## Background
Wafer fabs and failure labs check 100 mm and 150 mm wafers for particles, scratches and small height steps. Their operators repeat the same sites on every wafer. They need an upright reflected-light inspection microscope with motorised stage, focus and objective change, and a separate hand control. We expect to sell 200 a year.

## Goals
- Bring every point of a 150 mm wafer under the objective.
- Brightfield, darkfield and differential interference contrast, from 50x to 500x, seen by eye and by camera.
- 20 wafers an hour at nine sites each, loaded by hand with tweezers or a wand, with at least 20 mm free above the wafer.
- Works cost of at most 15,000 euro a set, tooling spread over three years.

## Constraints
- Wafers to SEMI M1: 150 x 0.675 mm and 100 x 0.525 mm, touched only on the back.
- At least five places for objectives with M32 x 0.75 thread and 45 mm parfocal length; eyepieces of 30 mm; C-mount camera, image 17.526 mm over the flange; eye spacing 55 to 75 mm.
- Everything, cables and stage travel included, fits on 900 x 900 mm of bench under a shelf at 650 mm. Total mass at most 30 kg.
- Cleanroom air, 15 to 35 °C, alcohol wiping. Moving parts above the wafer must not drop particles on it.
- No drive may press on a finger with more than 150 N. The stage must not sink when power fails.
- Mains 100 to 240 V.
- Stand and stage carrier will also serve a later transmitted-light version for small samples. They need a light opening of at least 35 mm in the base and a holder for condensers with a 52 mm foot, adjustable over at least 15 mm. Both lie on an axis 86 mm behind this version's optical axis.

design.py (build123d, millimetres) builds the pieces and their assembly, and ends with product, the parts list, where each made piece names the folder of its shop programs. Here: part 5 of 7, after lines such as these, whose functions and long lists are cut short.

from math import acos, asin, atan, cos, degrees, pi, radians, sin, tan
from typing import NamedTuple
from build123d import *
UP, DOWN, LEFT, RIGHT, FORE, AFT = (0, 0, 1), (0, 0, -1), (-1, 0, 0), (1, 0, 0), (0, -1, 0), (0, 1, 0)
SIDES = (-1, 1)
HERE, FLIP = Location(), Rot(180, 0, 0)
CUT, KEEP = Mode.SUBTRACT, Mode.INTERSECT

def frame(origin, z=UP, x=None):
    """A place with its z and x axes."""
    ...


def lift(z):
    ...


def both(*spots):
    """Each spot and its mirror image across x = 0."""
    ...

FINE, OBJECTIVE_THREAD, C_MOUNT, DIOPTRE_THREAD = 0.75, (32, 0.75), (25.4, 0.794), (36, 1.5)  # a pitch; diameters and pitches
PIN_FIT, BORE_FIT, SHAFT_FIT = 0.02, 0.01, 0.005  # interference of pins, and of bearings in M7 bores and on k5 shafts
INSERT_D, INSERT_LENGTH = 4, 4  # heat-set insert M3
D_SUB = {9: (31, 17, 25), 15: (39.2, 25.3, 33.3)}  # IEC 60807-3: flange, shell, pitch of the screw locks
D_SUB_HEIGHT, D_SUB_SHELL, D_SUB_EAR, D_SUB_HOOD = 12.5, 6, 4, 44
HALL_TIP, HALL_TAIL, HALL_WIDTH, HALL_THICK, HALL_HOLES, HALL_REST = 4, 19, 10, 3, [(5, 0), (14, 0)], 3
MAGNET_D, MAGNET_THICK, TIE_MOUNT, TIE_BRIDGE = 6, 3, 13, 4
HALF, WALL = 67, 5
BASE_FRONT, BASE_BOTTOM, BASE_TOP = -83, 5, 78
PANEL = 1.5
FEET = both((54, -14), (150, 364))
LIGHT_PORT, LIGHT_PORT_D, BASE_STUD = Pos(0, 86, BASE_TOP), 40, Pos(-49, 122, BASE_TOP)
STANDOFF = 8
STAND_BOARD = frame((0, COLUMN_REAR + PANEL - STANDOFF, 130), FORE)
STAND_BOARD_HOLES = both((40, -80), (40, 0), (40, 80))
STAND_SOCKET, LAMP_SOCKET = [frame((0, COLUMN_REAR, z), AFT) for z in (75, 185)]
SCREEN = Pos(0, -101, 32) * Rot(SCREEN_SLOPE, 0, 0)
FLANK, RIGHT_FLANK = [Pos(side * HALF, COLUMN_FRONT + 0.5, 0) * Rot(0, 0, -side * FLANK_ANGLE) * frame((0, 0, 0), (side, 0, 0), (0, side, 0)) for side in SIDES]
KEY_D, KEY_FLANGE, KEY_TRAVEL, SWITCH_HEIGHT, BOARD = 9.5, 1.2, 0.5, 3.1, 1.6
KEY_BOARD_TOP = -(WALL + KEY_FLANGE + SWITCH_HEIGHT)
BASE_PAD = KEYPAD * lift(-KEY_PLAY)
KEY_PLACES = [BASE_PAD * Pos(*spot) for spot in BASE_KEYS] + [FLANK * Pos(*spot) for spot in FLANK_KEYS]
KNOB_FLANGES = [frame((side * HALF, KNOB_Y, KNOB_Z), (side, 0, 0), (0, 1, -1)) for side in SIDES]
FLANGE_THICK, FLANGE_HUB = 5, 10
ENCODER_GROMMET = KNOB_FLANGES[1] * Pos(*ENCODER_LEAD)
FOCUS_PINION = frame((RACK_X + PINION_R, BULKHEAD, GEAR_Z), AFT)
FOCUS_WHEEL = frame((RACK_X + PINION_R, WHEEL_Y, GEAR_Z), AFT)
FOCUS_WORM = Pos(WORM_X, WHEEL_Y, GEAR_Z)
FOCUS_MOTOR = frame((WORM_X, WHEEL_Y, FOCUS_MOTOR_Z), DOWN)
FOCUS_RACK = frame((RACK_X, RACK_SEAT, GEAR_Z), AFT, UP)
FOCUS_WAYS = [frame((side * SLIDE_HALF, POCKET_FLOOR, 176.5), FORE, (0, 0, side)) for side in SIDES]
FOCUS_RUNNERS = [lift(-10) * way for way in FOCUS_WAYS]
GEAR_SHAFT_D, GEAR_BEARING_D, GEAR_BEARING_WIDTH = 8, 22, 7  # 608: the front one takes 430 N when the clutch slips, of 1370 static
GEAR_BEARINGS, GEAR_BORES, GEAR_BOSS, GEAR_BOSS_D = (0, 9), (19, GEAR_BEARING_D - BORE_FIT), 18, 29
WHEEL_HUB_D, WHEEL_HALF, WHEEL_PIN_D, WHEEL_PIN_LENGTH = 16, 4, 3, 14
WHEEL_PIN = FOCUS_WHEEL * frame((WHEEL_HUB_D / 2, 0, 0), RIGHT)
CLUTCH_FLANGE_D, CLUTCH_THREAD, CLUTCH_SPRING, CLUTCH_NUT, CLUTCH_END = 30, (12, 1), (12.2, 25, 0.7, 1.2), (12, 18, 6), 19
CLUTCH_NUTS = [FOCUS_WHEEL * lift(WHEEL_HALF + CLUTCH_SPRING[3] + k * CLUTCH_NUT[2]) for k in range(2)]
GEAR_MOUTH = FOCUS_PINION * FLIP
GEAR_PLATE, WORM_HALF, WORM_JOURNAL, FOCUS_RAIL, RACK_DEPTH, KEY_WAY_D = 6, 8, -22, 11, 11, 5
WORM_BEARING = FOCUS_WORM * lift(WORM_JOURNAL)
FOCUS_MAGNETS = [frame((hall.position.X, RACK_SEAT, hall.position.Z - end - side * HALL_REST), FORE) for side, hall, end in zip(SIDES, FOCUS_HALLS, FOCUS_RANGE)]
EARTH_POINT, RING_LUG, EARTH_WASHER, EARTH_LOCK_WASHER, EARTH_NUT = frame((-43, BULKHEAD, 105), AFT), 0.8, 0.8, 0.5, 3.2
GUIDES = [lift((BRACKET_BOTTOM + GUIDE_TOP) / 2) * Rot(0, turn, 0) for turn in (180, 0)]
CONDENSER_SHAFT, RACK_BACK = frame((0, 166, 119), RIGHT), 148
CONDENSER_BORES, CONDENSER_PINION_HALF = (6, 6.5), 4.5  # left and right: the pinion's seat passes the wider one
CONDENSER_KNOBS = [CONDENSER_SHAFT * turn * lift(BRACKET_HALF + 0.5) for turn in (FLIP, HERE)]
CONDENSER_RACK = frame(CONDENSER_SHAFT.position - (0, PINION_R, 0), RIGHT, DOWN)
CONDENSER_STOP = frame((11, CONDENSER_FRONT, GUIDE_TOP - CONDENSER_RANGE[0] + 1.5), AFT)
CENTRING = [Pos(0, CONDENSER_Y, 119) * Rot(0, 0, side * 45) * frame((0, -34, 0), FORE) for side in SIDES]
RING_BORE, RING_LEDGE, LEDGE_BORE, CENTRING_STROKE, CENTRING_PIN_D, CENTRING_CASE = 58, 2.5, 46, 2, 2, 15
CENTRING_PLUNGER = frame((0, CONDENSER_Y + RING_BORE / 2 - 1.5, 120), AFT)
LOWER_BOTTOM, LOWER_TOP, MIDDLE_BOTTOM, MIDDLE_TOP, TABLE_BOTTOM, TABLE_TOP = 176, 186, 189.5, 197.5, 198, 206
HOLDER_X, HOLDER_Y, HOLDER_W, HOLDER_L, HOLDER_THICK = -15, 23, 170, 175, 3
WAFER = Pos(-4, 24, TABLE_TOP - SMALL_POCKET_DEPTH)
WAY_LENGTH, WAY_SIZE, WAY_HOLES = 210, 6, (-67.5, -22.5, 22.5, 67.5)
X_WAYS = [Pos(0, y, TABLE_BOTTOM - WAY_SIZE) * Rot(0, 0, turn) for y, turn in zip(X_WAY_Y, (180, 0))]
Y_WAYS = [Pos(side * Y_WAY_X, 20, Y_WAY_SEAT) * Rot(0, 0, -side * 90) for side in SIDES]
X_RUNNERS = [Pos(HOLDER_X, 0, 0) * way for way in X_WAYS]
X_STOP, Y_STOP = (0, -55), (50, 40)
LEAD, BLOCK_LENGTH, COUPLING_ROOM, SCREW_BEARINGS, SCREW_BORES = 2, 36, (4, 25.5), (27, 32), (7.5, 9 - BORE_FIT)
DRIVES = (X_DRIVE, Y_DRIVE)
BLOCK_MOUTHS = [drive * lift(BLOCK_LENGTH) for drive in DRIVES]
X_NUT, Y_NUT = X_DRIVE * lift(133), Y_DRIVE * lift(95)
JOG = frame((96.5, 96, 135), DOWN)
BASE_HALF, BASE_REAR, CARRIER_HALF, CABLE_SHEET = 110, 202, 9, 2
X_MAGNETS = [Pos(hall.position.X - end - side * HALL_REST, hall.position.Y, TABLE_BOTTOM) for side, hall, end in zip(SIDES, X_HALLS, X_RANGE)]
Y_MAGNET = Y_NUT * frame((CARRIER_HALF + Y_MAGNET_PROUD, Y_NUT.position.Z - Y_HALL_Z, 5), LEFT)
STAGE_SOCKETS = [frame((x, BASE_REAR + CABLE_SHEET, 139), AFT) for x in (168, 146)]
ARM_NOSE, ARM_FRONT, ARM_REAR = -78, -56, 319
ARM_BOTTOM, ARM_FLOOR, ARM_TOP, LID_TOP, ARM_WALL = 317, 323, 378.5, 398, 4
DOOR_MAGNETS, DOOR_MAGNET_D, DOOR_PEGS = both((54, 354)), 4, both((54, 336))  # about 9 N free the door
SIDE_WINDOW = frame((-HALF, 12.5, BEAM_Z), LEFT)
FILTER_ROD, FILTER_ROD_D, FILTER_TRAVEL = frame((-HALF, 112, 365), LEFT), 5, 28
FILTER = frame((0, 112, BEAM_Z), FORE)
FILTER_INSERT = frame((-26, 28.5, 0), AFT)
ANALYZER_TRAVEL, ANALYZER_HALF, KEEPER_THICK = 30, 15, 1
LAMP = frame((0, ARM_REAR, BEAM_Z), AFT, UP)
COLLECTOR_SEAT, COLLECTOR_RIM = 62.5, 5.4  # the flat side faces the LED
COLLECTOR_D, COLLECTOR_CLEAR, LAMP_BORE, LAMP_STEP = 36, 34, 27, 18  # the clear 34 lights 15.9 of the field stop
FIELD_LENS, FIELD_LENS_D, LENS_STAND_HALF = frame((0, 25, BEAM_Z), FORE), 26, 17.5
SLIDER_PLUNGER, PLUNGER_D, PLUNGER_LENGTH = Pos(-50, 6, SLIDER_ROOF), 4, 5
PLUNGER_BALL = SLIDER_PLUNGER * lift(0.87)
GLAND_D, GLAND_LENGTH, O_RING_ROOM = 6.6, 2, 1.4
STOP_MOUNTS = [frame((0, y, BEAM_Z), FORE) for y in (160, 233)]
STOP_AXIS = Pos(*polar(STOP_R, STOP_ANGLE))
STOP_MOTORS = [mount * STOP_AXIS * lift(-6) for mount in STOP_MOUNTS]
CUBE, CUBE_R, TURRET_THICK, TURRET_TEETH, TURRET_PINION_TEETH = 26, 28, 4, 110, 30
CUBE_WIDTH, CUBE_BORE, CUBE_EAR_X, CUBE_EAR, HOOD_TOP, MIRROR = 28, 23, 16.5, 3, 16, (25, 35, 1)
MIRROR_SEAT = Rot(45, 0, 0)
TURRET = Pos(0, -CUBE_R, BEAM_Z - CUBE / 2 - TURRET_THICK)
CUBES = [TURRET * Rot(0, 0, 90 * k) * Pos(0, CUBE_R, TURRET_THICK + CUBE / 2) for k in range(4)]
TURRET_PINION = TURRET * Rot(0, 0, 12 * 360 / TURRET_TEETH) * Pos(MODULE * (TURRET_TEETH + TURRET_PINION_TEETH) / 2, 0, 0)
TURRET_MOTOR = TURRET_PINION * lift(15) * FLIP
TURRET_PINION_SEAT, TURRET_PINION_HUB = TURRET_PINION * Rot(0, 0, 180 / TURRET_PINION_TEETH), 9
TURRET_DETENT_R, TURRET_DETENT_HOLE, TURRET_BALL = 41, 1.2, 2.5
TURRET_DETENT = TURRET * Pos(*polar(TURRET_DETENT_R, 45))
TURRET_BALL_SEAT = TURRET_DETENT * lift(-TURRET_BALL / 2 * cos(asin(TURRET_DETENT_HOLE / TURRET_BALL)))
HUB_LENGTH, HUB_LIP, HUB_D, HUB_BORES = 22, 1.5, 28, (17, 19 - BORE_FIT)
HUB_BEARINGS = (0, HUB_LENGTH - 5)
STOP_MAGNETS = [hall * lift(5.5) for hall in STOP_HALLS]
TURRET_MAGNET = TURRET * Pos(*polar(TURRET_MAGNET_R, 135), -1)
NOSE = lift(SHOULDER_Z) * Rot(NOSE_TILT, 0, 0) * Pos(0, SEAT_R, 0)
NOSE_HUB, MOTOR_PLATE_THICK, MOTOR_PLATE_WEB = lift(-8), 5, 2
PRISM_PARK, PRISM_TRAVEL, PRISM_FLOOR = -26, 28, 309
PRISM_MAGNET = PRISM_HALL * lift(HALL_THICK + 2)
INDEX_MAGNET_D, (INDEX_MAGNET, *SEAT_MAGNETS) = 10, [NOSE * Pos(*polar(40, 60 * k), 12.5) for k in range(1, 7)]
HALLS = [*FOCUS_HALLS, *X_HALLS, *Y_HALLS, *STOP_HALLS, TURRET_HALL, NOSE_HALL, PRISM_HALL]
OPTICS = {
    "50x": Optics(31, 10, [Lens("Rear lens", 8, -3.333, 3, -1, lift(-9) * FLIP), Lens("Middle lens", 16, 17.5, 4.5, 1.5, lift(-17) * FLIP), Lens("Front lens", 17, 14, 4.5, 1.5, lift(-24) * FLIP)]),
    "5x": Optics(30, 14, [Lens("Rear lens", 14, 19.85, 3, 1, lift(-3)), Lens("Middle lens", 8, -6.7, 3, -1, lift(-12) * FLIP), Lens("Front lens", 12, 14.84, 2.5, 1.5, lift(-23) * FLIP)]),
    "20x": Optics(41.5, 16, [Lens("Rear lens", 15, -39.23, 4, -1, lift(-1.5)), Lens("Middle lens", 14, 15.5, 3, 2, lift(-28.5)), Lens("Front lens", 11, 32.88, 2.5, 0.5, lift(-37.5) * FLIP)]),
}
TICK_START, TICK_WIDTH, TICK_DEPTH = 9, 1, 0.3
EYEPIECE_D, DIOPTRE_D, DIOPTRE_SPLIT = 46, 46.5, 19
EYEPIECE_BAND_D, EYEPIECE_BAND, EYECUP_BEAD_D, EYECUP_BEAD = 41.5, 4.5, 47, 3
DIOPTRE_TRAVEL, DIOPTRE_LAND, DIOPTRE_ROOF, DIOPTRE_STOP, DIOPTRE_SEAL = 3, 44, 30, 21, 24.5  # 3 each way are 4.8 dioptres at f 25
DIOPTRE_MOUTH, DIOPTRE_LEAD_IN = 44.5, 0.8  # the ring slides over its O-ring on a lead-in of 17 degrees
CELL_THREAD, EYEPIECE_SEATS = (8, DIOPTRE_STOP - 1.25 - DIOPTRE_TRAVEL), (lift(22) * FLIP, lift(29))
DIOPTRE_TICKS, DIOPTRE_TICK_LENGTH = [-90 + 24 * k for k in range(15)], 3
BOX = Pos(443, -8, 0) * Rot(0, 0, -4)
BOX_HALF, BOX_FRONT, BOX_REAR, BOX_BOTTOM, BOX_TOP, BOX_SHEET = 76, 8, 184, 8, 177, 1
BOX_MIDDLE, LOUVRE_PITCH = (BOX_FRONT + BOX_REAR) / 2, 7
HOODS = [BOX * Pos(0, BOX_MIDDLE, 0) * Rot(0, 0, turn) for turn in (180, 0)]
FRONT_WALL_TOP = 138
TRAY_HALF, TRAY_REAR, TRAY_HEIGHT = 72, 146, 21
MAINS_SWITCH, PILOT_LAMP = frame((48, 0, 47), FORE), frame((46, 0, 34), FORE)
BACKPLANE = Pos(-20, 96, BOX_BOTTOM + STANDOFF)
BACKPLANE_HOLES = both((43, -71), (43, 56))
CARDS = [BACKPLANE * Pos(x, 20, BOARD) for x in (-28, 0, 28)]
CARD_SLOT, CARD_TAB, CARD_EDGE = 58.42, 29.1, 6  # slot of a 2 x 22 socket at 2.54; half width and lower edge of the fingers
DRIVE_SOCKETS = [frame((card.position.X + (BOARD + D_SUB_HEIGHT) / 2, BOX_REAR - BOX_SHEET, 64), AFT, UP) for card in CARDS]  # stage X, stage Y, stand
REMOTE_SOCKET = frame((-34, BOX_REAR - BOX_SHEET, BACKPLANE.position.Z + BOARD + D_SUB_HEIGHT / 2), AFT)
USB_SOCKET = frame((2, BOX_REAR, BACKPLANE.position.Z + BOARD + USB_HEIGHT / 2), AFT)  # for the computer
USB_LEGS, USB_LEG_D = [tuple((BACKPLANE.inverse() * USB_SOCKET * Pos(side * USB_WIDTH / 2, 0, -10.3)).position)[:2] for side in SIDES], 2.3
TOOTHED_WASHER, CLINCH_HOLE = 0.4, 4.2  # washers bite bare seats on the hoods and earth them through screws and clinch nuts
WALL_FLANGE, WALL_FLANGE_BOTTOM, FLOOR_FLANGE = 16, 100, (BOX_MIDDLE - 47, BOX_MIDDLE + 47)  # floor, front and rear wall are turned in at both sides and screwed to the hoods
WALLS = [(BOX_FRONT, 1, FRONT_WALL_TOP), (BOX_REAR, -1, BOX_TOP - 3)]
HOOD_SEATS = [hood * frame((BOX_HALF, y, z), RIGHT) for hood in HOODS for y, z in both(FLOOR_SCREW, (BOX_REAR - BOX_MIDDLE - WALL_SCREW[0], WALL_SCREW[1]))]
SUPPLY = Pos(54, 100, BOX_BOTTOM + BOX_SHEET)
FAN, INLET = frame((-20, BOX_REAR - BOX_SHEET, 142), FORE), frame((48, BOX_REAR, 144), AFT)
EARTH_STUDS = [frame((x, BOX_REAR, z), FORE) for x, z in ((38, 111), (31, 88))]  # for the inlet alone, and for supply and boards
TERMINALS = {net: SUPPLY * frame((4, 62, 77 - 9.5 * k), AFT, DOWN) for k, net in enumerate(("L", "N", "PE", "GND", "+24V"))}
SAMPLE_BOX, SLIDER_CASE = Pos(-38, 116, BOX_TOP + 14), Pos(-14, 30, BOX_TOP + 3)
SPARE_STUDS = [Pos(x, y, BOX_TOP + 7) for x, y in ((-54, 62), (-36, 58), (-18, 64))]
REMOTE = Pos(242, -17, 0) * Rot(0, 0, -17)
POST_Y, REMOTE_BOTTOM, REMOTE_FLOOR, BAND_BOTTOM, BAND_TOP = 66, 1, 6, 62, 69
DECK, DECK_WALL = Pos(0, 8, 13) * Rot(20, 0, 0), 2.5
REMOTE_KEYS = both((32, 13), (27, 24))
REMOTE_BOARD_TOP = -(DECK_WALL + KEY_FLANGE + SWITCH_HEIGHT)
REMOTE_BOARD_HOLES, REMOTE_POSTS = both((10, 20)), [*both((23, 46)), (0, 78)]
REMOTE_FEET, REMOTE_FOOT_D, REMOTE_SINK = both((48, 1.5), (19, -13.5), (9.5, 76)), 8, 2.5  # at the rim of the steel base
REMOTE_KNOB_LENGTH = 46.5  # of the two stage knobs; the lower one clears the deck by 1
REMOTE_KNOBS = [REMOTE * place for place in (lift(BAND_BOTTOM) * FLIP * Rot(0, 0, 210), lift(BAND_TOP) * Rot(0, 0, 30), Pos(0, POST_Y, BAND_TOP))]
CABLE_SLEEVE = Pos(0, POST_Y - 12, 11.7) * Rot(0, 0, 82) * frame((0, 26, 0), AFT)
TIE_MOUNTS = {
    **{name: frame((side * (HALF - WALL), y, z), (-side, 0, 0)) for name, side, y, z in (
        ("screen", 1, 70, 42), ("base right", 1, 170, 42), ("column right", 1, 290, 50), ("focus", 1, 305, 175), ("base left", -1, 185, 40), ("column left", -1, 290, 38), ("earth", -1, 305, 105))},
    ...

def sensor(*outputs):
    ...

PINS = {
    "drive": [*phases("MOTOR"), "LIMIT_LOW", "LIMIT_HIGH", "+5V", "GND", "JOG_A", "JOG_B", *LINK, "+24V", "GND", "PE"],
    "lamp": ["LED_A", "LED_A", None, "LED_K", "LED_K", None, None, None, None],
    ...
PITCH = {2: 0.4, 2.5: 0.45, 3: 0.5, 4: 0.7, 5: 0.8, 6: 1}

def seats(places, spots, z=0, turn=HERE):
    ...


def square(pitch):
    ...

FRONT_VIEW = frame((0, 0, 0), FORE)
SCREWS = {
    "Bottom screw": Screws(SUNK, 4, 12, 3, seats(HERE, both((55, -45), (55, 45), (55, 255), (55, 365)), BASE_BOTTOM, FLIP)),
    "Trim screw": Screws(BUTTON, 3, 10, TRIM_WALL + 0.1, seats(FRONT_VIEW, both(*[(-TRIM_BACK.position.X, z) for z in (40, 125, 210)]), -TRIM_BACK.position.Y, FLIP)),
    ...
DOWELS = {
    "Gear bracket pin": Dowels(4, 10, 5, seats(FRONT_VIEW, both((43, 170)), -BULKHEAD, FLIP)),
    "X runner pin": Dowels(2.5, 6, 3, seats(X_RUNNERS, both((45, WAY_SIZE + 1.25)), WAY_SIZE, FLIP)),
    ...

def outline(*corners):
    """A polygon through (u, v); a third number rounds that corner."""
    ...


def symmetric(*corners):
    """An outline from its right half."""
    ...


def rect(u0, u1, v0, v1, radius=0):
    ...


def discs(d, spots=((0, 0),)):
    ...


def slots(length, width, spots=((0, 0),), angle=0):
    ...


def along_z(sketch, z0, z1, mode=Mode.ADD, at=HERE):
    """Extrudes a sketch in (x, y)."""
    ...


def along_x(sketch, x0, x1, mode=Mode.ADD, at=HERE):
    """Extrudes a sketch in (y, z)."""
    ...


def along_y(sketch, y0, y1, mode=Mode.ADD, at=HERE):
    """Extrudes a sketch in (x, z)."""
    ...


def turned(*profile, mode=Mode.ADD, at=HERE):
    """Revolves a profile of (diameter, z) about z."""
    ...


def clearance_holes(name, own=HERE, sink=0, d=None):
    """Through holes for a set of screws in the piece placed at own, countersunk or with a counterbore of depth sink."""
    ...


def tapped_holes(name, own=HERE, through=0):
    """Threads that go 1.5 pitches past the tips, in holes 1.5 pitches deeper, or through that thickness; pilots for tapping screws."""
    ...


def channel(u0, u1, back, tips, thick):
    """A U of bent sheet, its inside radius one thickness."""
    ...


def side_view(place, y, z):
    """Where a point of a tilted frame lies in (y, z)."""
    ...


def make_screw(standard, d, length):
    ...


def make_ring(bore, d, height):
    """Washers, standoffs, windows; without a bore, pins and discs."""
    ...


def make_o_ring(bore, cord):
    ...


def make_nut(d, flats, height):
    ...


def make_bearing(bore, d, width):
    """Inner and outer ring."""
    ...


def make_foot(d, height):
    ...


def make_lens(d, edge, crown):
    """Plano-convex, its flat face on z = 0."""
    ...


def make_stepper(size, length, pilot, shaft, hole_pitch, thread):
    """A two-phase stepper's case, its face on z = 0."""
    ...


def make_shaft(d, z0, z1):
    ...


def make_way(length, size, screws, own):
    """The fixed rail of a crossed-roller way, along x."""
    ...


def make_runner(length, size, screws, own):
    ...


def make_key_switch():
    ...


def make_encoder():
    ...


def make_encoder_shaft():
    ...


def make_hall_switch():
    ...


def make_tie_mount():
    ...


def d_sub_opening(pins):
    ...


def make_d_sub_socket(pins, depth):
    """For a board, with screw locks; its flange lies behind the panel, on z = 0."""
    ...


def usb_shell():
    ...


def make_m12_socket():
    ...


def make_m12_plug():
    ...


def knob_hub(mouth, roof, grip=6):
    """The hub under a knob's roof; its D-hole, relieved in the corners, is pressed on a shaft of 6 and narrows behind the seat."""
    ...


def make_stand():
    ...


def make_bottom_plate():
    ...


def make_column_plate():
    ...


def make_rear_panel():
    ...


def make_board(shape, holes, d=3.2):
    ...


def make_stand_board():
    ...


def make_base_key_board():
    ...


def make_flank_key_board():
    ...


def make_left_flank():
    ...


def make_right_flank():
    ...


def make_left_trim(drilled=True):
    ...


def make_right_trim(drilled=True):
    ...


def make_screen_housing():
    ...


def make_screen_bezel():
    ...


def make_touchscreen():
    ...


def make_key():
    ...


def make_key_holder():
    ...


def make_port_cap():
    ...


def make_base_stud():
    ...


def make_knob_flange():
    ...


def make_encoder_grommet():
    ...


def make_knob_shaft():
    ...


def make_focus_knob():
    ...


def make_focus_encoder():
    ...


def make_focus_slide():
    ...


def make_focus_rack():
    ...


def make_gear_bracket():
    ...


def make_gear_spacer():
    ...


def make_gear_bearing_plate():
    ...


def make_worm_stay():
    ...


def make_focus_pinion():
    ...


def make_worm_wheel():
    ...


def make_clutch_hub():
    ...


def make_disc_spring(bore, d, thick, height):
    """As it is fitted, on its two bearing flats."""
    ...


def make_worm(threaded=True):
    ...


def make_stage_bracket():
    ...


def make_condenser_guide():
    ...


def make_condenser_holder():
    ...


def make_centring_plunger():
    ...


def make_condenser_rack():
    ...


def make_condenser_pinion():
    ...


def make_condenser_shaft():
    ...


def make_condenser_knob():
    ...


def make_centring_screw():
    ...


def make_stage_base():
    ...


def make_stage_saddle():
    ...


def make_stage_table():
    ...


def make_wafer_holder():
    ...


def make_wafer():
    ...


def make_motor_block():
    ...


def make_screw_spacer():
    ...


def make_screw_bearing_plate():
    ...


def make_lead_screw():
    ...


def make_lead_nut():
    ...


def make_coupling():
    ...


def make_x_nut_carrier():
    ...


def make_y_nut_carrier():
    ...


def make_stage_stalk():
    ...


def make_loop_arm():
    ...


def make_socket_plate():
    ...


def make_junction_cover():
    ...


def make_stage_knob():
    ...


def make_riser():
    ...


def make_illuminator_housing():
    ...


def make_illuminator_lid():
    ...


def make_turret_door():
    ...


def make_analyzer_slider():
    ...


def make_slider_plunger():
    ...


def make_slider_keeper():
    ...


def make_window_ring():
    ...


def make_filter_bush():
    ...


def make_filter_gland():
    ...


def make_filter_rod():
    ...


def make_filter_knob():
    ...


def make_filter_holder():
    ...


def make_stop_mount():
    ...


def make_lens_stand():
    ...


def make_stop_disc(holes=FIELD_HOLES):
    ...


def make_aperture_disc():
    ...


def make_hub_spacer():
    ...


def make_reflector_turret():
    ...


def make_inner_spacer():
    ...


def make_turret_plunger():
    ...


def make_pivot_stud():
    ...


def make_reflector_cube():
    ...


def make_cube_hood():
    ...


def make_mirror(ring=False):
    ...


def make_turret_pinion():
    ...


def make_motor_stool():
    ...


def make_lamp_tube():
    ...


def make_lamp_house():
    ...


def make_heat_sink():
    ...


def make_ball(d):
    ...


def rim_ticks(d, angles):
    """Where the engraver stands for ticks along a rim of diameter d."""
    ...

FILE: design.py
def make_eyepiece_cell():
    (start, end), d = CELL_THREAD, DIOPTRE_THREAD[0]
    low, high = [seat.position.Z for seat in EYEPIECE_SEATS]
    with BuildPart() as cell:  # the stop screw stands in its neck
        turned((28.1, start), (d - 2, start), (d, start + 1), (d, end), (32.4, end), (32.4, DIOPTRE_ROOF), (30.95, DIOPTRE_ROOF), (30.95, 38), (28.1, 38), (28.1, high), (26.5, high), (26.5, low), (28.1, low))
    return cell.part


def make_dioptre_ring():
    mouth = [(DIOPTRE_LAND, DIOPTRE_SPLIT + DIOPTRE_LEAD_IN), (DIOPTRE_MOUTH, DIOPTRE_SPLIT)]
    with BuildPart() as ring:
        turned(*mouth, (DIOPTRE_D, DIOPTRE_SPLIT), (DIOPTRE_D, 29), (45.5, 34, 1), (36, 34), (36, 40), (31, 40), (31, DIOPTRE_ROOF), (DIOPTRE_LAND, DIOPTRE_ROOF))
        along_z(discs(TICK_WIDTH, rim_ticks(DIOPTRE_D, DIOPTRE_TICKS)), DIOPTRE_SPLIT, DIOPTRE_SPLIT + DIOPTRE_TICK_LENGTH, CUT)
    return ring.part


def make_eyecup():
    with BuildPart() as cup:
        turned((35.2, 34), (EYECUP_BEAD_D, 34), (EYECUP_BEAD_D - 0.5, 34 + EYECUP_BEAD, 0.8), (44, 35 + EYECUP_BEAD, 0.8), (40, 57, 0.8), (36, 57, 0.8), (35.2, 40))
    return cup.part


# ---------------------------------------------------------------- electronics box


def make_box_chassis():
    half = BOX_HALF - BOX_SHEET
    with BuildPart() as chassis:
        along_x(channel(BOX_FRONT, BOX_REAR, BOX_BOTTOM, BOX_TOP - BOX_SHEET, BOX_SHEET), 3 - half, half - 3)
        along_y(rect(-half, half, FRONT_WALL_TOP, BOX_TOP), BOX_FRONT, BOX_FRONT + BOX_SHEET, CUT)
        along_y(channel(-half, half, BOX_BOTTOM, BOX_BOTTOM + WALL_FLANGE, BOX_SHEET), *FLOOR_FLANGE)
        for wall, inward, top in WALLS:
            along_z(channel(-half, half, wall, wall + inward * WALL_FLANGE, BOX_SHEET), WALL_FLANGE_BOTTOM, top)
        along_y(rect(34, 58, 27, 58, 2), BOX_FRONT, BOX_FRONT + BOX_SHEET, CUT)
        along_z(slots(42, 4, [(0, 7 * k) for k in range(-3, 4)]), -BOX_SHEET, 0, CUT, FAN)
        along_z(rect(-15.7, 15.7, -13.7, 13.7, 2), -BOX_SHEET, 0, CUT, INLET)
        for socket in DRIVE_SOCKETS:
            along_z(d_sub_opening(15), 0, BOX_SHEET, CUT, socket)
        along_z(d_sub_opening(9), 0, BOX_SHEET, CUT, REMOTE_SOCKET)
        along_z(offset(usb_shell(), 0.8, mode=Mode.PRIVATE), -BOX_SHEET, 0, CUT, USB_SOCKET)
        along_z(discs(4.2, BACKPLANE_HOLES), -STANDOFF, 0, CUT, BACKPLANE)
        for stud in EARTH_STUDS:
            along_z(discs(4 - PIN_FIT), 0, BOX_SHEET, CUT, stud)
        for name in ("Box front screw", "Supply screw", "Fan screw", "Card retainer screw"):
            clearance_holes(name, BOX)
        for seat in HOOD_SEATS:
            along_z(discs(CLINCH_HOLE), -2 * BOX_SHEET, 0, CUT, BOX.inverse() * seat)
        tapped_holes("Inlet screw", BOX)
    return chassis.part


def make_box_hood():
    reach = BOX_REAR - BOX_MIDDLE - 0.2
    upper = [(k * LOUVRE_PITCH, 158) for k in range(-11, 12)]
    lower = both(*[(k * LOUVRE_PITCH, 30) for k in range(7, 12)])
    with BuildPart() as hood:
        along_y(channel(-BOX_HALF, BOX_HALF, BOX_TOP, BOX_BOTTOM, BOX_SHEET), -reach, reach)
        split(bisect_by=Plane.YZ.offset(0.1))  # the brake can't close so deep a U: two like halves meet under the tray
        along_x(slots(22, 3, upper + lower, 90), 0, BOX_HALF, CUT)
        clearance_holes("Hood screw", HOODS[0])
        clearance_holes("Tray screw", HOODS[0])
    return hood.part


def make_box_front():
    with BuildPart() as front:
        along_y(rect(-BOX_HALF, BOX_HALF, BOX_BOTTOM, BOX_TOP), 0, BOX_FRONT)
        fillet(front.faces().sort_by(Axis.Y)[0].edges().sort_by(Axis.Z)[1:], 5)
        along_y(rect(4 - BOX_HALF, BOX_HALF - 4, BOX_BOTTOM + 3, BOX_TOP - 4, 3), 3, BOX_FRONT, CUT)
        for seat in SCREWS["Box front screw"].seats:
            along_z(discs(8), -7, -BOX_SHEET, at=BOX.inverse() * seat)
        along_z(discs(18), -BOX_FRONT, -1, at=MAINS_SWITCH)
        along_z(discs(12.3), -BOX_FRONT, 0, CUT, MAINS_SWITCH)
        along_z(discs(5.1), -BOX_FRONT, 0, CUT, PILOT_LAMP)
        tapped_holes("Box front screw", BOX)
    return front.part


def tray_body(wall=0):
    """The wedge on the box with its three kinds of recess, or the room under it."""
    with BuildPart() as body:
        along_x(outline((6, -5), (6, 3), (60, 14, 200), (TRAY_REAR, TRAY_HEIGHT, 4), (TRAY_REAR, -5)), -TRAY_HALF, TRAY_HALF, at=lift(BOX_TOP - wall))
        along_z(rect(wall - TRAY_HALF, TRAY_HALF - wall, 6 + wall, TRAY_REAR - wall, 6 - wall), BOX_TOP, BOX_TOP + TRAY_HEIGHT, KEEP)
        along_z(rect(-29 - wall, 29 + wall, -21 - wall, 21 + wall, 5 + wall), -wall, 20, CUT, SAMPLE_BOX)
        along_z(rect(-41 - wall, 41 + wall, -17 - wall, 17 + wall, 6 + wall), -wall, 20, CUT, SLIDER_CASE)
        for place in SPARE_STUDS:
            along_z(discs(13 + 2 * wall), -wall, 20, CUT, place)
    return body.part


def make_box_tray():
    with BuildPart() as posts:
        for seat in SCREWS["Tray screw"].seats:
            along_z(discs(7), -TRAY_HEIGHT, 0, at=BOX.inverse() * seat)
    with BuildPart() as tray:
        add(tray_body())
        add(tray_body(2) - posts.part, mode=CUT)
        tapped_holes("Tray screw", BOX)
    return tray.part


def make_case(length, width, height):
    with BuildPart() as case:
        along_z(rect(-length / 2, length / 2, -width / 2, width / 2, 6), 0, height)
        fillet(case.faces().sort_by(Axis.Z)[-1].edges(), 3)
    return case.part


def make_backplane():
    with BuildPart() as board:
        add(make_board(rect(-48, 48, -76, 81, 2), BACKPLANE_HOLES))
        along_z(discs(USB_LEG_D, USB_LEGS), 0, BOARD, CUT)
    return board.part


def make_card_socket():
    with BuildPart() as socket:
        along_z(rect(-4.5, 4.5, -CARD_SLOT / 2 - 2, CARD_SLOT / 2 + 2), 0, 14)
        along_z(rect(-BOARD / 2, BOARD / 2, -CARD_SLOT / 2, CARD_SLOT / 2), CARD_EDGE, 14, CUT)
    return socket.part


def make_driver_card():
    return make_board(symmetric((CARD_TAB, CARD_EDGE), (CARD_TAB, 15, 1), (62, 15), (62, 86)), [])


def make_card_retainer():
    with BuildPart() as retainer:
        along_y(rect(-56, 16, 96, 108, 2), BOX_REAR - 16, BOX_REAR - BOX_SHEET)
        for card in CARDS:
            along_z(rect(-1, 1, 0, 62.3), 70, 86.2, CUT, card)
        tapped_holes("Card retainer screw", BOX)
    return retainer.part


def make_power_supply():
    with BuildPart() as supply:
        along_z(rect(-15, 15, -64.5, 64.5, 1), 0, 97)
        along_z(rect(-2, 15, 50, 64.5), 10, 87, CUT)
        along_z(rect(-2, 10, 50, 62), 33, 83)  # finger-proof screw terminals
        for terminal in TERMINALS.values():
            along_x(discs(5, [(56, (SUPPLY.inverse() * terminal).position.Z)]), 8, 10, CUT)
        tapped_holes("Supply screw", BOX * SUPPLY, through=5)
    return supply.part


def make_fan():
    with BuildPart() as fan:
        along_z(rect(-30, 30, -30, 30, 4), 0, 15)
        along_z(discs(57), 0, 15, CUT)
        along_z(discs(26), 0, 14)
        for angle in (45, 135):
            along_z(slots(60, 3, angle=angle), 0, 2)
        along_z(discs(4, square(50)), 0, 15, CUT)
    return fan.part


def make_mains_inlet():
    with BuildPart() as inlet:  # IEC 60320 C14 with fuse drawer
        along_z(rect(-17, 17, -24, 24, 4), 0, 3)
        along_z(rect(-15.5, 15.5, -13.5, 13.5, 2), -20, 0)
        along_z(rect(-12, 4.5, -12, 12, 2), -13, 3, CUT)
        clearance_holes("Inlet screw", BOX * INLET)
    return inlet.part


def make_mains_switch():
    with BuildPart() as switch:
        turned((0, -24), (12, -24), (12, 0), (14, 0), (13, 2), (9.1, 2), (9.1, -6), (0, -6))
        along_z(rect(-6, 6, 4, 6), -24, -16, CUT)  # mouths of the screw terminals
    return switch.part


# ---------------------------------------------------------------- remote control


def remote_plan(inset=0):
    with BuildSketch() as plan:
        with BuildLine():
            ThreePointArc((-55, 0), (0, -21), (55, 0))
            ThreePointArc((16, POST_Y + 9), (0, POST_Y + 19), (-16, POST_Y + 9))
            for side in SIDES:
                ThreePointArc((side * 55, 0), (side * 39, 38), (side * 16, POST_Y + 9))
        make_face()
        fillet(plan.vertices().group_by(Axis.Y)[0], 5)
        if inset:
            offset(amount=-inset)
    return plan.sketch


def remote_foot(wall=0):
    with BuildPart() as foot:
        along_z(remote_plan(wall), REMOTE_FLOOR, 50)
        knee, ridge = side_view(DECK, 0, -wall), side_view(DECK, 44, -wall)
        along_x(outline((-30, knee[1]), knee, ridge, (100, ridge[1]), (100, 60), (-30, 60)), -60, 60, CUT)
    return foot.part


def make_remote_body():
    with BuildPart() as body:
        add(remote_foot())
        along_z(discs(36, [(0, POST_Y)]), REMOTE_FLOOR, BAND_BOTTOM)
        along_z(slots(40, 20, [(0, POST_Y - 16)], 90), REMOTE_FLOOR, BAND_BOTTOM)  # web under the arm
        add(remote_foot(DECK_WALL), mode=CUT)
        along_z(discs(31, [(0, POST_Y)]), REMOTE_FLOOR, BAND_BOTTOM - 4, CUT)
        along_z(discs(8, [(0, POST_Y)]), REMOTE_FLOOR, BAND_BOTTOM, CUT)
        along_z(discs(5, both((24, 0))), REMOTE_FLOOR, 12)
        along_z(discs(8, REMOTE_POSTS[:2]), REMOTE_FLOOR, 25)
        along_z(slots(9, 7, [(0, POST_Y + 13)], 90), REMOTE_FLOOR, 27)
        along_z(discs(6, REMOTE_BOARD_HOLES), REMOTE_BOARD_TOP, -1, at=DECK)
        along_z(slots(16.5, 8.5, REMOTE_KEYS), -DECK_WALL - 0.1, 1, CUT, DECK)
        along_z(discs(8), -6, 10, CUT, CABLE_SLEEVE)
        tapped_holes("Remote base screw", REMOTE)
        tapped_holes("Remote board screw", REMOTE)
        clearance_holes("Remote arm screw", REMOTE)
    return body.part


def make_remote_base(drilled=True):
    with BuildPart() as base:
        along_z(remote_plan(), REMOTE_BOTTOM, REMOTE_FLOOR)
        if drilled:
            clearance_holes("Remote base screw", REMOTE, sink=REMOTE_SINK)
    return base.part


def make_remote_arm():
    with BuildPart() as arm:
        along_z(slots(POST_Y + 38, 38, [(0, POST_Y / 2)], 90), BAND_BOTTOM, BAND_TOP)
        fillet(arm.edges().filter_by(Plane.XY), 1)
        # Way of the encoder leads
        along_y(rect(-3, 3, BAND_BOTTOM + 1.5, BAND_TOP - 1.5), 13, POST_Y, CUT)
        along_z(discs(5, [(0, 14), (0, POST_Y - 14)]), BAND_BOTTOM, BAND_TOP, CUT)
        along_z(discs(8, [(0, POST_Y)]), BAND_BOTTOM, BAND_TOP - 1.5, CUT)
        tapped_holes("Remote arm screw", REMOTE, through=BAND_TOP - BAND_BOTTOM)  # they open under the focus knob
        tapped_holes("Remote encoder screw", REMOTE)
    return arm.part


def make_remote_stage_knob():
    roof = REMOTE_KNOB_LENGTH - 2.5
    with BuildPart() as knob:
        turned((33.5, 0.5), (38.5, 0.5), (37.5, 20, 100), (29.5, REMOTE_KNOB_LENGTH, 4), (0, REMOTE_KNOB_LENGTH), (0, roof), (25, roof, 1.5), (32.5, 20, 98))
        knob_hub(15, roof)
    return knob.part


def make_remote_focus_knob():
    with BuildPart() as knob:
        turned((32, 0.5), (37, 0.5), (35.5, 26, 5), (0, 26), (0, 23.5), (30.6, 23.5, 2.5))
        knob_hub(15, 23.5)
    return knob.part


def make_remote_key():
    with BuildPart() as key:
        along_z(slots(16, 8), -DECK_WALL, 1.5)
        fillet(key.faces().sort_by(Axis.Z)[-1].edges(), 1)
        along_z(slots(18, 10), -DECK_WALL - KEY_FLANGE, -DECK_WALL)
    return key.part


def make_remote_board():
    return make_board(symmetric((40, 7.5, 2), (32, 31, 2)), REMOTE_BOARD_HOLES, 2.5)


def make_cable_sleeve():
    with BuildPart() as sleeve:
        turned((4.5, -3), (7.5, -3), (8.4, -2), (8.4, 6), (11, 6), (7, 24), (4.5, 24))
    return sleeve.part


# ---------------------------------------------------------------- words for the product's list


def made(material, finish, **more):
    return {"material": material, "finish": finish, **more}


def bought(name, material, finish, grams=None, **more):
    return {"bought": name, "material": material, "finish": finish, **({"grams": grams} if grams else {}), **more}


def optic(name):
    return bought(name, "glass", "clear")


def point(place):
    return [round(v, 3) for v in place.position]


def axis(place):
    return [round(v, 6) for v in Plane(place).z_dir]


def thread(male, d, pitch, z0, z1, at=HERE):
    return {"male": male, "d": d, "pitch": pitch, "from": point(at * lift(z0)), "to": point(at * lift(z1))}


def tapped(name, own, depth, count):
    """The tapped holes of a bought unit, for the first screws of a set."""
    screws = SCREWS[name]
    return [thread(False, screws.d, PITCH[screws.d], -screws.grip, -screws.grip - depth, own.inverse() * seat) for seat in screws.seats[:count]]


def screw_locks(pins):
    return [thread(False, 3, PITCH[3], 0, D_SUB_SHELL, Pos(side * D_SUB[pins][2] / 2, 0, 0)) for side in SIDES]


def copies(names):
    """The copies of "Stand, Foot 4, Key 8-10, Lid screw": one, the first four, a run, a whole set of screws or dowels."""
    found = []
    for word in names.split(", "):
        name, _, run = word.rpartition(" ")
        if not run.replace("-", "").isdigit():
            name, run = word, str(len(SCREWS[word].seats) if word in SCREWS else len(DOWELS[word].places) if word in DOWELS else 1)
        first, _, last = run.rpartition("-")
        found += [word] if word[0] == "@" else [f"{name}-{k}" for k in range(int(first or 1), int(last) + 1)]
    return found


def put(names, way=None, travel=40, **more):
    """A step of the order; a place stands for its z axis."""
    way = axis(way) if isinstance(way, Location) else way
    return {"put": copies(names), **({"from": way, "travel": travel} if way else {}), **more}


def put_each(name, places, travel=20, first=1):
    return [put(f"{name} {k}-{k}", place, travel) for k, place in enumerate(places, first)]


def fasten(name, first=1, last=None, then=None):
    """A step for the screws of a set that go in the same way; then: a second move, out of a hollow."""
    ways = {}
    for k, seat in list(enumerate(SCREWS[name].seats, 1))[first - 1:last]:
        ways.setdefault(tuple(axis(seat)), []).append(f"{name}-{k}")
    travel = SCREWS[name].length + max(-SCREWS[name].grip, 0) + 1
    if then:
        return [{"put": screws, "path": [[2 * travel * v for v in way], then]} for way, screws in ways.items()]
    return [{"put": screws, "from": way, "travel": travel} for way, screws in ways.items()]


def group(name, *steps):
    return {"group": name, "steps": list(steps)}


def joins(how, first, second):
    """Joins copies pair by pair, or each to one."""
    first, second = copies(first), copies(second)
    return [[name, second[k * len(second) // len(first)], how] for k, name in enumerate(first)]


def joint(name, kind, on, place, **more):
    return {"name": name, "type": kind, "on": on, "moves": name, "at": point(place), "axis": axis(place), **more}


def stops(name, ends, first, second=None):
    return [{"joint": name, "at": end, "between": copies(pair)} for end, pair in zip(ends, (first, second or first))]


def across(place):
    return axis(place * Rot(0, 90, 0))


def way_points(place, *spots):
    return [point(place * Pos(*spot)) for spot in spots]


def wire_end(copy, place, by="lead", **more):
    """Wires that leave a unit along the place's z, in a row along its x."""
    return {"on": copy, "by": by, "at": point(place), "out": axis(place), "row": across(place), **more}


def header(board, ref, **more):
    return {"board": f"{board}-1", "ref": ref, **more}


def hall_lead(k):
    return wire_end(f"Hall switch-{k}", HALLS[k - 1] * frame((HALL_TAIL, 0, HALL_THICK / 2), RIGHT), pitch=1.27)


def tie(copy, place):
    return {"tie": copy, "at": point(place), "along": across(place)}


def core(net, k):
    """Colour and amps of the wire for a net."""
    rails = {"+24V": ("orange", 2), "VAUX": ("orange", 0.1), "NOSE_1": ("red", 0.15), "NOSE_2": ("blue", 0.15), "+5V": ("red", 0.5), "GND": ("black", 0.5), "PE": ("green-yellow", 0)}
    coils = {"A1": "black", "A2": "green", "B1": "red", "B2": "blue"}
    if net[-2:] in coils:
        return coils[net[-2:]], 0.6
    return rails.get(net, (("white", "yellow", "grey", "violet", "brown", "pink", "blue")[k % 7], 0.02))


def wires(pins, plug, size, **units):
    """From a plug's pins in turn to each unit's pins from 1; units: how many wires each takes."""
    far = [f"{unit}.{pin}" for unit, count in units.items() for pin in range(1, count + 1)]
    return [[net, f"{plug}.{k}", pin, f"{size} {core(net, k)[0]}", core(net, k)[1]] for k, (net, pin) in enumerate(zip(PINS[pins], far), 1)]


def sensor_wires(size, **units):
    """From a stage socket to each sensor's outputs; the sensors share its supply pins."""
    pins = [(net, PINS["drive"].index(net) + 1, f"{unit}.{k}") for unit, outputs in units.items() for k, net in enumerate(sensor(*outputs), 1)]
    return [[net, f"socket.{k}", pin, f"{size} {core(net, k)[0]}", 0.03] for net, k, pin in pins]


def cable(name, kind, nets, ends, run, **more):
    """A harness that is one cable, pin to pin between two plugs."""
    cores = [[net, str(k), str(k), *core(net, k)] for k, net in enumerate(nets, 1) if net]
    return {"name": name, "ends": dict(zip("ab", ends)), "runs": [["a", *run, "b"]], "cables": [{"kind": kind, "from": "a", "to": "b", "cores": cores}], **more}


if __name__ == "__main__":
    def screws(name):
        screw = make_screw(*SCREWS[name][:3])
        return [seat * screw for seat in SCREWS[name].seats]

    def pins(name):
        d, length, proud, places = DOWELS[name]
        return each([place * lift(proud - length) for place in places], make_shaft(d, 0, length))

    def objective_lens(power, k):
        lens = OPTICS[power].lenses[k]
        return lens.seat * make_lens(lens.d, lens.edge, lens.crown)

    def each(places, piece):
        return [place * piece for place in places]

    shaft_inner, shaft_outer = make_bearing(6, 13, 5)

    gear_inner, gear_outer = make_bearing(GEAR_SHAFT_D, GEAR_BEARING_D, GEAR_BEARING_WIDTH)
    screw_inner, screw_outer = make_bearing(4, 9, 4)
    hub_inner, hub_outer = make_bearing(10, 19, 5)
    shaft_bearings = [flange * lift(FLANGE_THICK) for flange in KNOB_FLANGES]
    gear_bearings = [FOCUS_PINION * lift(z) for z in GEAR_BEARINGS]
    screw_bearings = [drive * lift(z) for drive in DRIVES for z in SCREW_BEARINGS] + [WORM_BEARING]
    hub_bearings = [place * lift(z) for place in (TURRET, NOSE * NOSE_HUB) for z in HUB_BEARINGS]
    small_motors = [*DRIVES, TURRET_MOTOR, *STOP_MOTORS]
    remote_keys = seats(REMOTE * DECK, REMOTE_KEYS)
    switches = [key * lift(KEY_BOARD_TOP) for key in KEY_PLACES] + [key * lift(REMOTE_BOARD_TOP) for key in remote_keys]
    focus_encoder = KNOB_FLANGES[1] * lift(FLANGE_HUB)
    knob_shaft = KNOB_FLANGES[1] * lift(-HALF)
    prism_slider = Pos(PRISM_PARK, 0, PRISM_FLOOR)
    holder = Pos(HOLDER_X, HOLDER_Y, TABLE_TOP)
    earth_lugs = [EARTH_POINT, *[BOX * stud * lift(BOX_SHEET) for stud in EARTH_STUDS]]

    assembly = Compound(children=[
        HERE * make_stand(),  # Stand-1
        HERE * make_bottom_plate(),  # Bottom plate-1
        *each(seats(HERE, FEET, BASE_BOTTOM), make_foot(20, BASE_BOTTOM)),  # Foot
        HERE * make_column_plate(),  # Column plate-1
        HERE * make_rear_panel(),  # Rear panel-1
        STAND_BOARD * make_stand_board(),  # Stand board-1
        STAND_SOCKET * make_d_sub_socket(15, STANDOFF - PANEL),  # Stand socket-1
        LAMP_SOCKET * make_d_sub_socket(9, STANDOFF - PANEL),  # Lamp socket-1
        *each([lug * lift(RING_LUG) for lug in earth_lugs], make_ring(4.3, 9, EARTH_WASHER)),  # Earth washer
        *each([lug * lift(RING_LUG + EARTH_WASHER) for lug in earth_lugs], make_ring(4.3, 8, EARTH_LOCK_WASHER)),  # Earth lock washer
        *each(TIE_MOUNTS.values(), make_tie_mount()),  # Tie mount
        *each(HALLS, make_hall_switch()),  # Hall switch
        *each([*FOCUS_MAGNETS, *X_MAGNETS, Y_MAGNET], make_shaft(MAGNET_D, 0, MAGNET_THICK)),  # Limit magnet
        *each([*STOP_MAGNETS, TURRET_MAGNET, PRISM_MAGNET, *SEAT_MAGNETS], make_shaft(MAGNET_D, 0, MAGNET_THICK)),  # Home magnet
        INDEX_MAGNET * make_shaft(INDEX_MAGNET_D, 0, MAGNET_THICK),  # Index magnet-1
        *each(seats(STAND_BOARD, STAND_BOARD_HOLES, -STANDOFF) + seats(BOX * BACKPLANE, BACKPLANE_HOLES, -STANDOFF), make_ring(3, 4.2, STANDOFF)),  # Standoff
        FLANK * make_left_flank(),  # Left flank-1
        RIGHT_FLANK * make_right_flank(),  # Right flank-1
        HERE * make_left_trim(),  # Left trim-1
        HERE * make_right_trim(),  # Right trim-1
        SCREEN * make_screen_housing(),  # Screen housing-1
        SCREEN * make_screen_bezel(),  # Screen bezel-1
        SCREEN * make_touchscreen(),  # Touchscreen-1
        *each(KEY_PLACES, make_key()),  # Key
        *each(switches, make_key_switch()),  # Key switch
        *each(switches, make_shaft(3, 1 + KEY_TRAVEL, SWITCH_HEIGHT)),  # Key switch plunger
        BASE_PAD * lift(KEY_BOARD_TOP - BOARD) * make_base_key_board(),  # Base key board-1
        FLANK * lift(KEY_BOARD_TOP - BOARD) * make_flank_key_board(),  # Flank key board-1
        BASE_PAD * make_key_holder(),  # Key holder-1
        LIGHT_PORT * make_port_cap(),  # Port cap-1
        *each([BASE_STUD, *[BOX * place * lift(6) * FLIP for place in SPARE_STUDS]], make_base_stud()),  # Base stud
        *each(KNOB_FLANGES, make_knob_flange()),  # Knob flange
        ENCODER_GROMMET * make_encoder_grommet(),  # Encoder grommet-1
        *each(shaft_bearings, shaft_inner),  # Shaft bearing inner
        *each(shaft_bearings, shaft_outer),  # Shaft bearing outer
        knob_shaft * make_knob_shaft(),  # Knob shaft-1
        *each(KNOB_FLANGES, make_focus_knob()),  # Focus knob
        focus_encoder * make_focus_encoder(),  # Focus encoder-1
        focus_encoder * lift(0.5) * make_ring(6, 10, 7.5),  # Focus encoder rotor-1
        *each(FOCUS_WAYS, make_way(160, FOCUS_RAIL, "Focus way screw", FOCUS_WAYS[0])),  # Focus way
        *each(FOCUS_RUNNERS, make_runner(120, FOCUS_RAIL, "Focus runner screw", FOCUS_RUNNERS[0])),  # Focus runner
        HERE * make_focus_slide(),  # Focus slide-1
        FOCUS_RACK * make_focus_rack(),  # Focus rack-1
        HERE * make_gear_bracket(),  # Gear bracket-1
        *each(gear_bearings, gear_inner),  # Gear bearing inner
        *each(gear_bearings, gear_outer),  # Gear bearing outer
        FOCUS_PINION * lift(GEAR_BEARING_WIDTH) * make_gear_spacer(),  # Gear spacer-1
        GEAR_MOUTH * make_gear_bearing_plate(),  # Gear bearing plate-1
        FOCUS_PINION * make_focus_pinion(),  # Focus pinion-1
        FOCUS_WHEEL * make_worm_wheel(),  # Worm wheel-1
        FOCUS_WHEEL * make_clutch_hub(),  # Clutch hub-1
        FOCUS_WHEEL * lift(WHEEL_HALF) * make_disc_spring(*CLUTCH_SPRING),  # Clutch spring-1
        *each(CLUTCH_NUTS, make_nut(*CLUTCH_NUT)),  # Clutch nut
        WHEEL_PIN * lift(-(WHEEL_HUB_D + WHEEL_PIN_LENGTH) / 2) * make_shaft(WHEEL_PIN_D, 0, WHEEL_PIN_LENGTH),  # Wheel pin-1
        FOCUS_WORM * make_worm(),  # Worm-1
        WORM_BEARING * make_worm_stay(),  # Worm stay-1
        FOCUS_MOTOR * make_stepper(42, 34, 22, 5, 31, 3),  # Focus motor-1
        FOCUS_MOTOR * make_shaft(5, -31, 24),  # Focus motor shaft-1
        HERE * make_stage_bracket(),  # Stage bracket-1
        *each(GUIDES, make_condenser_guide()),  # Condenser guide
        HERE * make_condenser_holder(),  # Condenser holder-1
        CONDENSER_RACK * make_condenser_rack(),  # Condenser rack-1
        CONDENSER_STOP * make_shaft(3, 0, 24),  # Condenser stop pin-1
        CONDENSER_SHAFT * lift(-CONDENSER_PINION_HALF) * make_condenser_pinion(),  # Condenser pinion-1
        CONDENSER_SHAFT * make_condenser_shaft(),  # Condenser shaft-1
        *each(CONDENSER_KNOBS, make_condenser_knob()),  # Condenser knob
        *each([knob * lift(-0.5) for knob in CONDENSER_KNOBS], make_ring(6.4, 12, 0.5)),  # Friction washer
        *each(CENTRING, make_centring_screw()),  # Centring screw
        CENTRING_PLUNGER * make_centring_plunger(),  # Centring plunger-1
        CENTRING_PLUNGER * make_shaft(CENTRING_PIN_D, -2.5, 4),  # Centring plunger pin-1
        HERE * make_stage_base(),  # Stage base-1
        HERE * make_stage_saddle(),  # Stage saddle-1
        HERE * make_stage_table(),  # Stage table-1
        holder * make_wafer_holder(),  # Wafer holder-1
        WAFER * make_wafer(),  # Wafer-1
        *each(X_WAYS + Y_WAYS, make_way(WAY_LENGTH, WAY_SIZE, "X way screw", X_WAYS[0])),  # Stage way
        *each(X_RUNNERS + Y_WAYS, make_runner(WAY_LENGTH, WAY_SIZE, "X runner screw", X_RUNNERS[0])),  # Stage runner
        *each([Pos(*X_STOP, MIDDLE_TOP - 7), Pos(*Y_STOP, MIDDLE_BOTTOM - 6)], make_shaft(4, 0, 10)),  # Stage stop pin
        *each(DRIVES, make_motor_block()),  # Motor block
        *each([drive * lift(SCREW_BEARINGS[0] + 4) for drive in DRIVES], make_screw_spacer()),  # Screw spacer
        *each(BLOCK_MOUTHS, make_screw_bearing_plate()),  # Screw bearing plate
        *each(small_motors, make_stepper(20, 30, 15, 4, 16, 2)),  # Stepper
        *each(small_motors, make_shaft(4, -27, 15)),  # Stepper shaft
        *each(DRIVES, make_coupling()),  # Coupling
        *each(screw_bearings, screw_inner),  # Screw bearing inner
        *each(screw_bearings, screw_outer),  # Screw bearing outer
        *each(DRIVES, make_lead_screw()),  # Lead screw
        *each([X_NUT, Y_NUT], make_lead_nut()),  # Lead nut
        X_NUT * make_x_nut_carrier(),  # X nut carrier-1
        Y_NUT * make_y_nut_carrier(),  # Y nut carrier-1
        JOG * make_stage_stalk(),  # Stage stalk-1
        *each([JOG, *REMOTE_KNOBS], make_encoder()),  # Encoder
        *each([JOG, *REMOTE_KNOBS], make_encoder_shaft()),  # Encoder shaft
        JOG * make_stage_knob(),  # Stage knob-1
        HERE * make_loop_arm(),  # Loop arm-1
        HERE * make_socket_plate(),  # Socket plate-1
        HERE * make_junction_cover(),  # Junction cover-1
        STAGE_SOCKETS[0] * make_m12_socket(),  # X socket-1
        STAGE_SOCKETS[1] * make_m12_socket(),  # Y socket-1
        *each([socket * lift(-CABLE_SHEET) * FLIP for socket in STAGE_SOCKETS], make_nut(12, 15, 3)),  # Socket nut
        STAGE_SOCKETS[0] * make_m12_plug(),  # X plug-1
        STAGE_SOCKETS[1] * make_m12_plug(),  # Y plug-1
        HERE * make_riser(),  # Riser-1
        HERE * make_illuminator_housing(),  # Illuminator housing-1
        HERE * make_illuminator_lid(),  # Illuminator lid-1
        HERE * make_turret_door(),  # Turret door-1
        *each(seats(FRONT_VIEW, DOOR_MAGNETS, -ARM_FRONT - 3) + seats(FRONT_VIEW, DOOR_MAGNETS, -ARM_FRONT), make_shaft(DOOR_MAGNET_D, 0, MAGNET_THICK)),  # Magnet
        lift(ARM_TOP) * make_analyzer_slider(),  # Analyzer slider-1
        Pos(ANALYZER_TRAVEL, 0, ARM_TOP + 1.5) * make_ring(0, 25, 1.2),  # Analyzer-1
        HERE * make_slider_keeper(),  # Slider keeper-1
        SLIDER_PLUNGER * make_slider_plunger(),  # Slider plunger-1
        PLUNGER_BALL * make_ball(3),  # Slider plunger ball-1
        SIDE_WINDOW * make_window_ring(),  # Window ring-1
        SIDE_WINDOW * lift(-1.5) * make_ring(0, 20, 2),  # Window glass-1
        FILTER_ROD * make_ring(10.5, 17, 1),  # Filter collar-1
        FILTER_ROD * make_filter_bush(),  # Filter bush-1
        FILTER_ROD * lift(-ARM_WALL) * make_filter_gland(),  # Filter gland-1
        FILTER_ROD * lift(GLAND_LENGTH + O_RING_ROOM / 2 - ARM_WALL) * make_o_ring(4.6, 1),  # Filter O-ring-1
        FILTER_ROD * make_filter_rod(),  # Filter rod-1
        FILTER_ROD * make_filter_knob(),  # Filter knob-1
        FILTER * make_filter_holder(),  # Filter holder-1
        FILTER * FILTER_INSERT * make_ring(3, INSERT_D, -INSERT_LENGTH),  # Filter insert-1
        FILTER * make_ring(0, 20, 2),  # Filter-1
        *each(STOP_MOUNTS, make_stop_mount()),  # Stop mount
        STOP_MOUNTS[0] * STOP_AXIS * make_stop_disc(),  # Stop disc-1
        STOP_MOUNTS[1] * STOP_AXIS * make_aperture_disc(),  # Aperture disc-1
        *each([mount * lift(-4) for mount in STOP_MOUNTS], make_lens(20, 2.5, 1.5)),  # Relay lens
        FIELD_LENS * make_lens_stand(),  # Lens stand-1
        FIELD_LENS * lift(-3) * make_lens(FIELD_LENS_D, 2.5, 1.3),  # Field lens-1
        TURRET * make_reflector_turret(),  # Reflector turret-1
        *each(hub_bearings, hub_inner),  # Hub bearing inner
        *each(hub_bearings, hub_outer),  # Hub bearing outer
        *each([lower * lift(5) for lower in hub_bearings[::2]], make_hub_spacer()),  # Hub spacer
        *each([lower * lift(5) for lower in hub_bearings[::2]], make_inner_spacer()),  # Inner spacer
        *each([TURRET, NOSE * NOSE_HUB * lift(HUB_LENGTH) * FLIP], make_pivot_stud()),  # Pivot stud
        *each(CUBES, make_reflector_cube()),  # Reflector cube
        *each([cube * MIRROR_SEAT for cube in CUBES[:3]], make_mirror()),  # Half mirror
        CUBES[3] * MIRROR_SEAT * make_mirror(ring=True),  # Ring mirror-1
        *each(CUBES[1:3], make_cube_hood()),  # Cube hood
        *each([cube * face for cube in CUBES[1:3] for face in (lift(HOOD_TOP), frame((0, CUBE / 2, 0), AFT))], make_ring(0, 25, 1)),  # Polarizer
        TURRET_DETENT * make_turret_plunger(),  # Turret plunger-1
        TURRET_BALL_SEAT * make_ball(TURRET_BALL),  # Turret plunger ball-1
        TURRET_PINION_SEAT * make_turret_pinion(),  # Turret pinion-1
        TURRET_PINION * make_motor_stool(),  # Motor stool-1
        LAMP * make_lamp_tube(),  # Lamp tube-1
        LAMP * lift(COLLECTOR_SEAT + COLLECTOR_RIM) * FLIP * make_lens(COLLECTOR_D, COLLECTOR_RIM - 2, 9),  # Collector lens-1
        HERE * make_lamp_house(),  # Lamp house-1
        HERE * make_heat_sink(),  # Heat sink-1
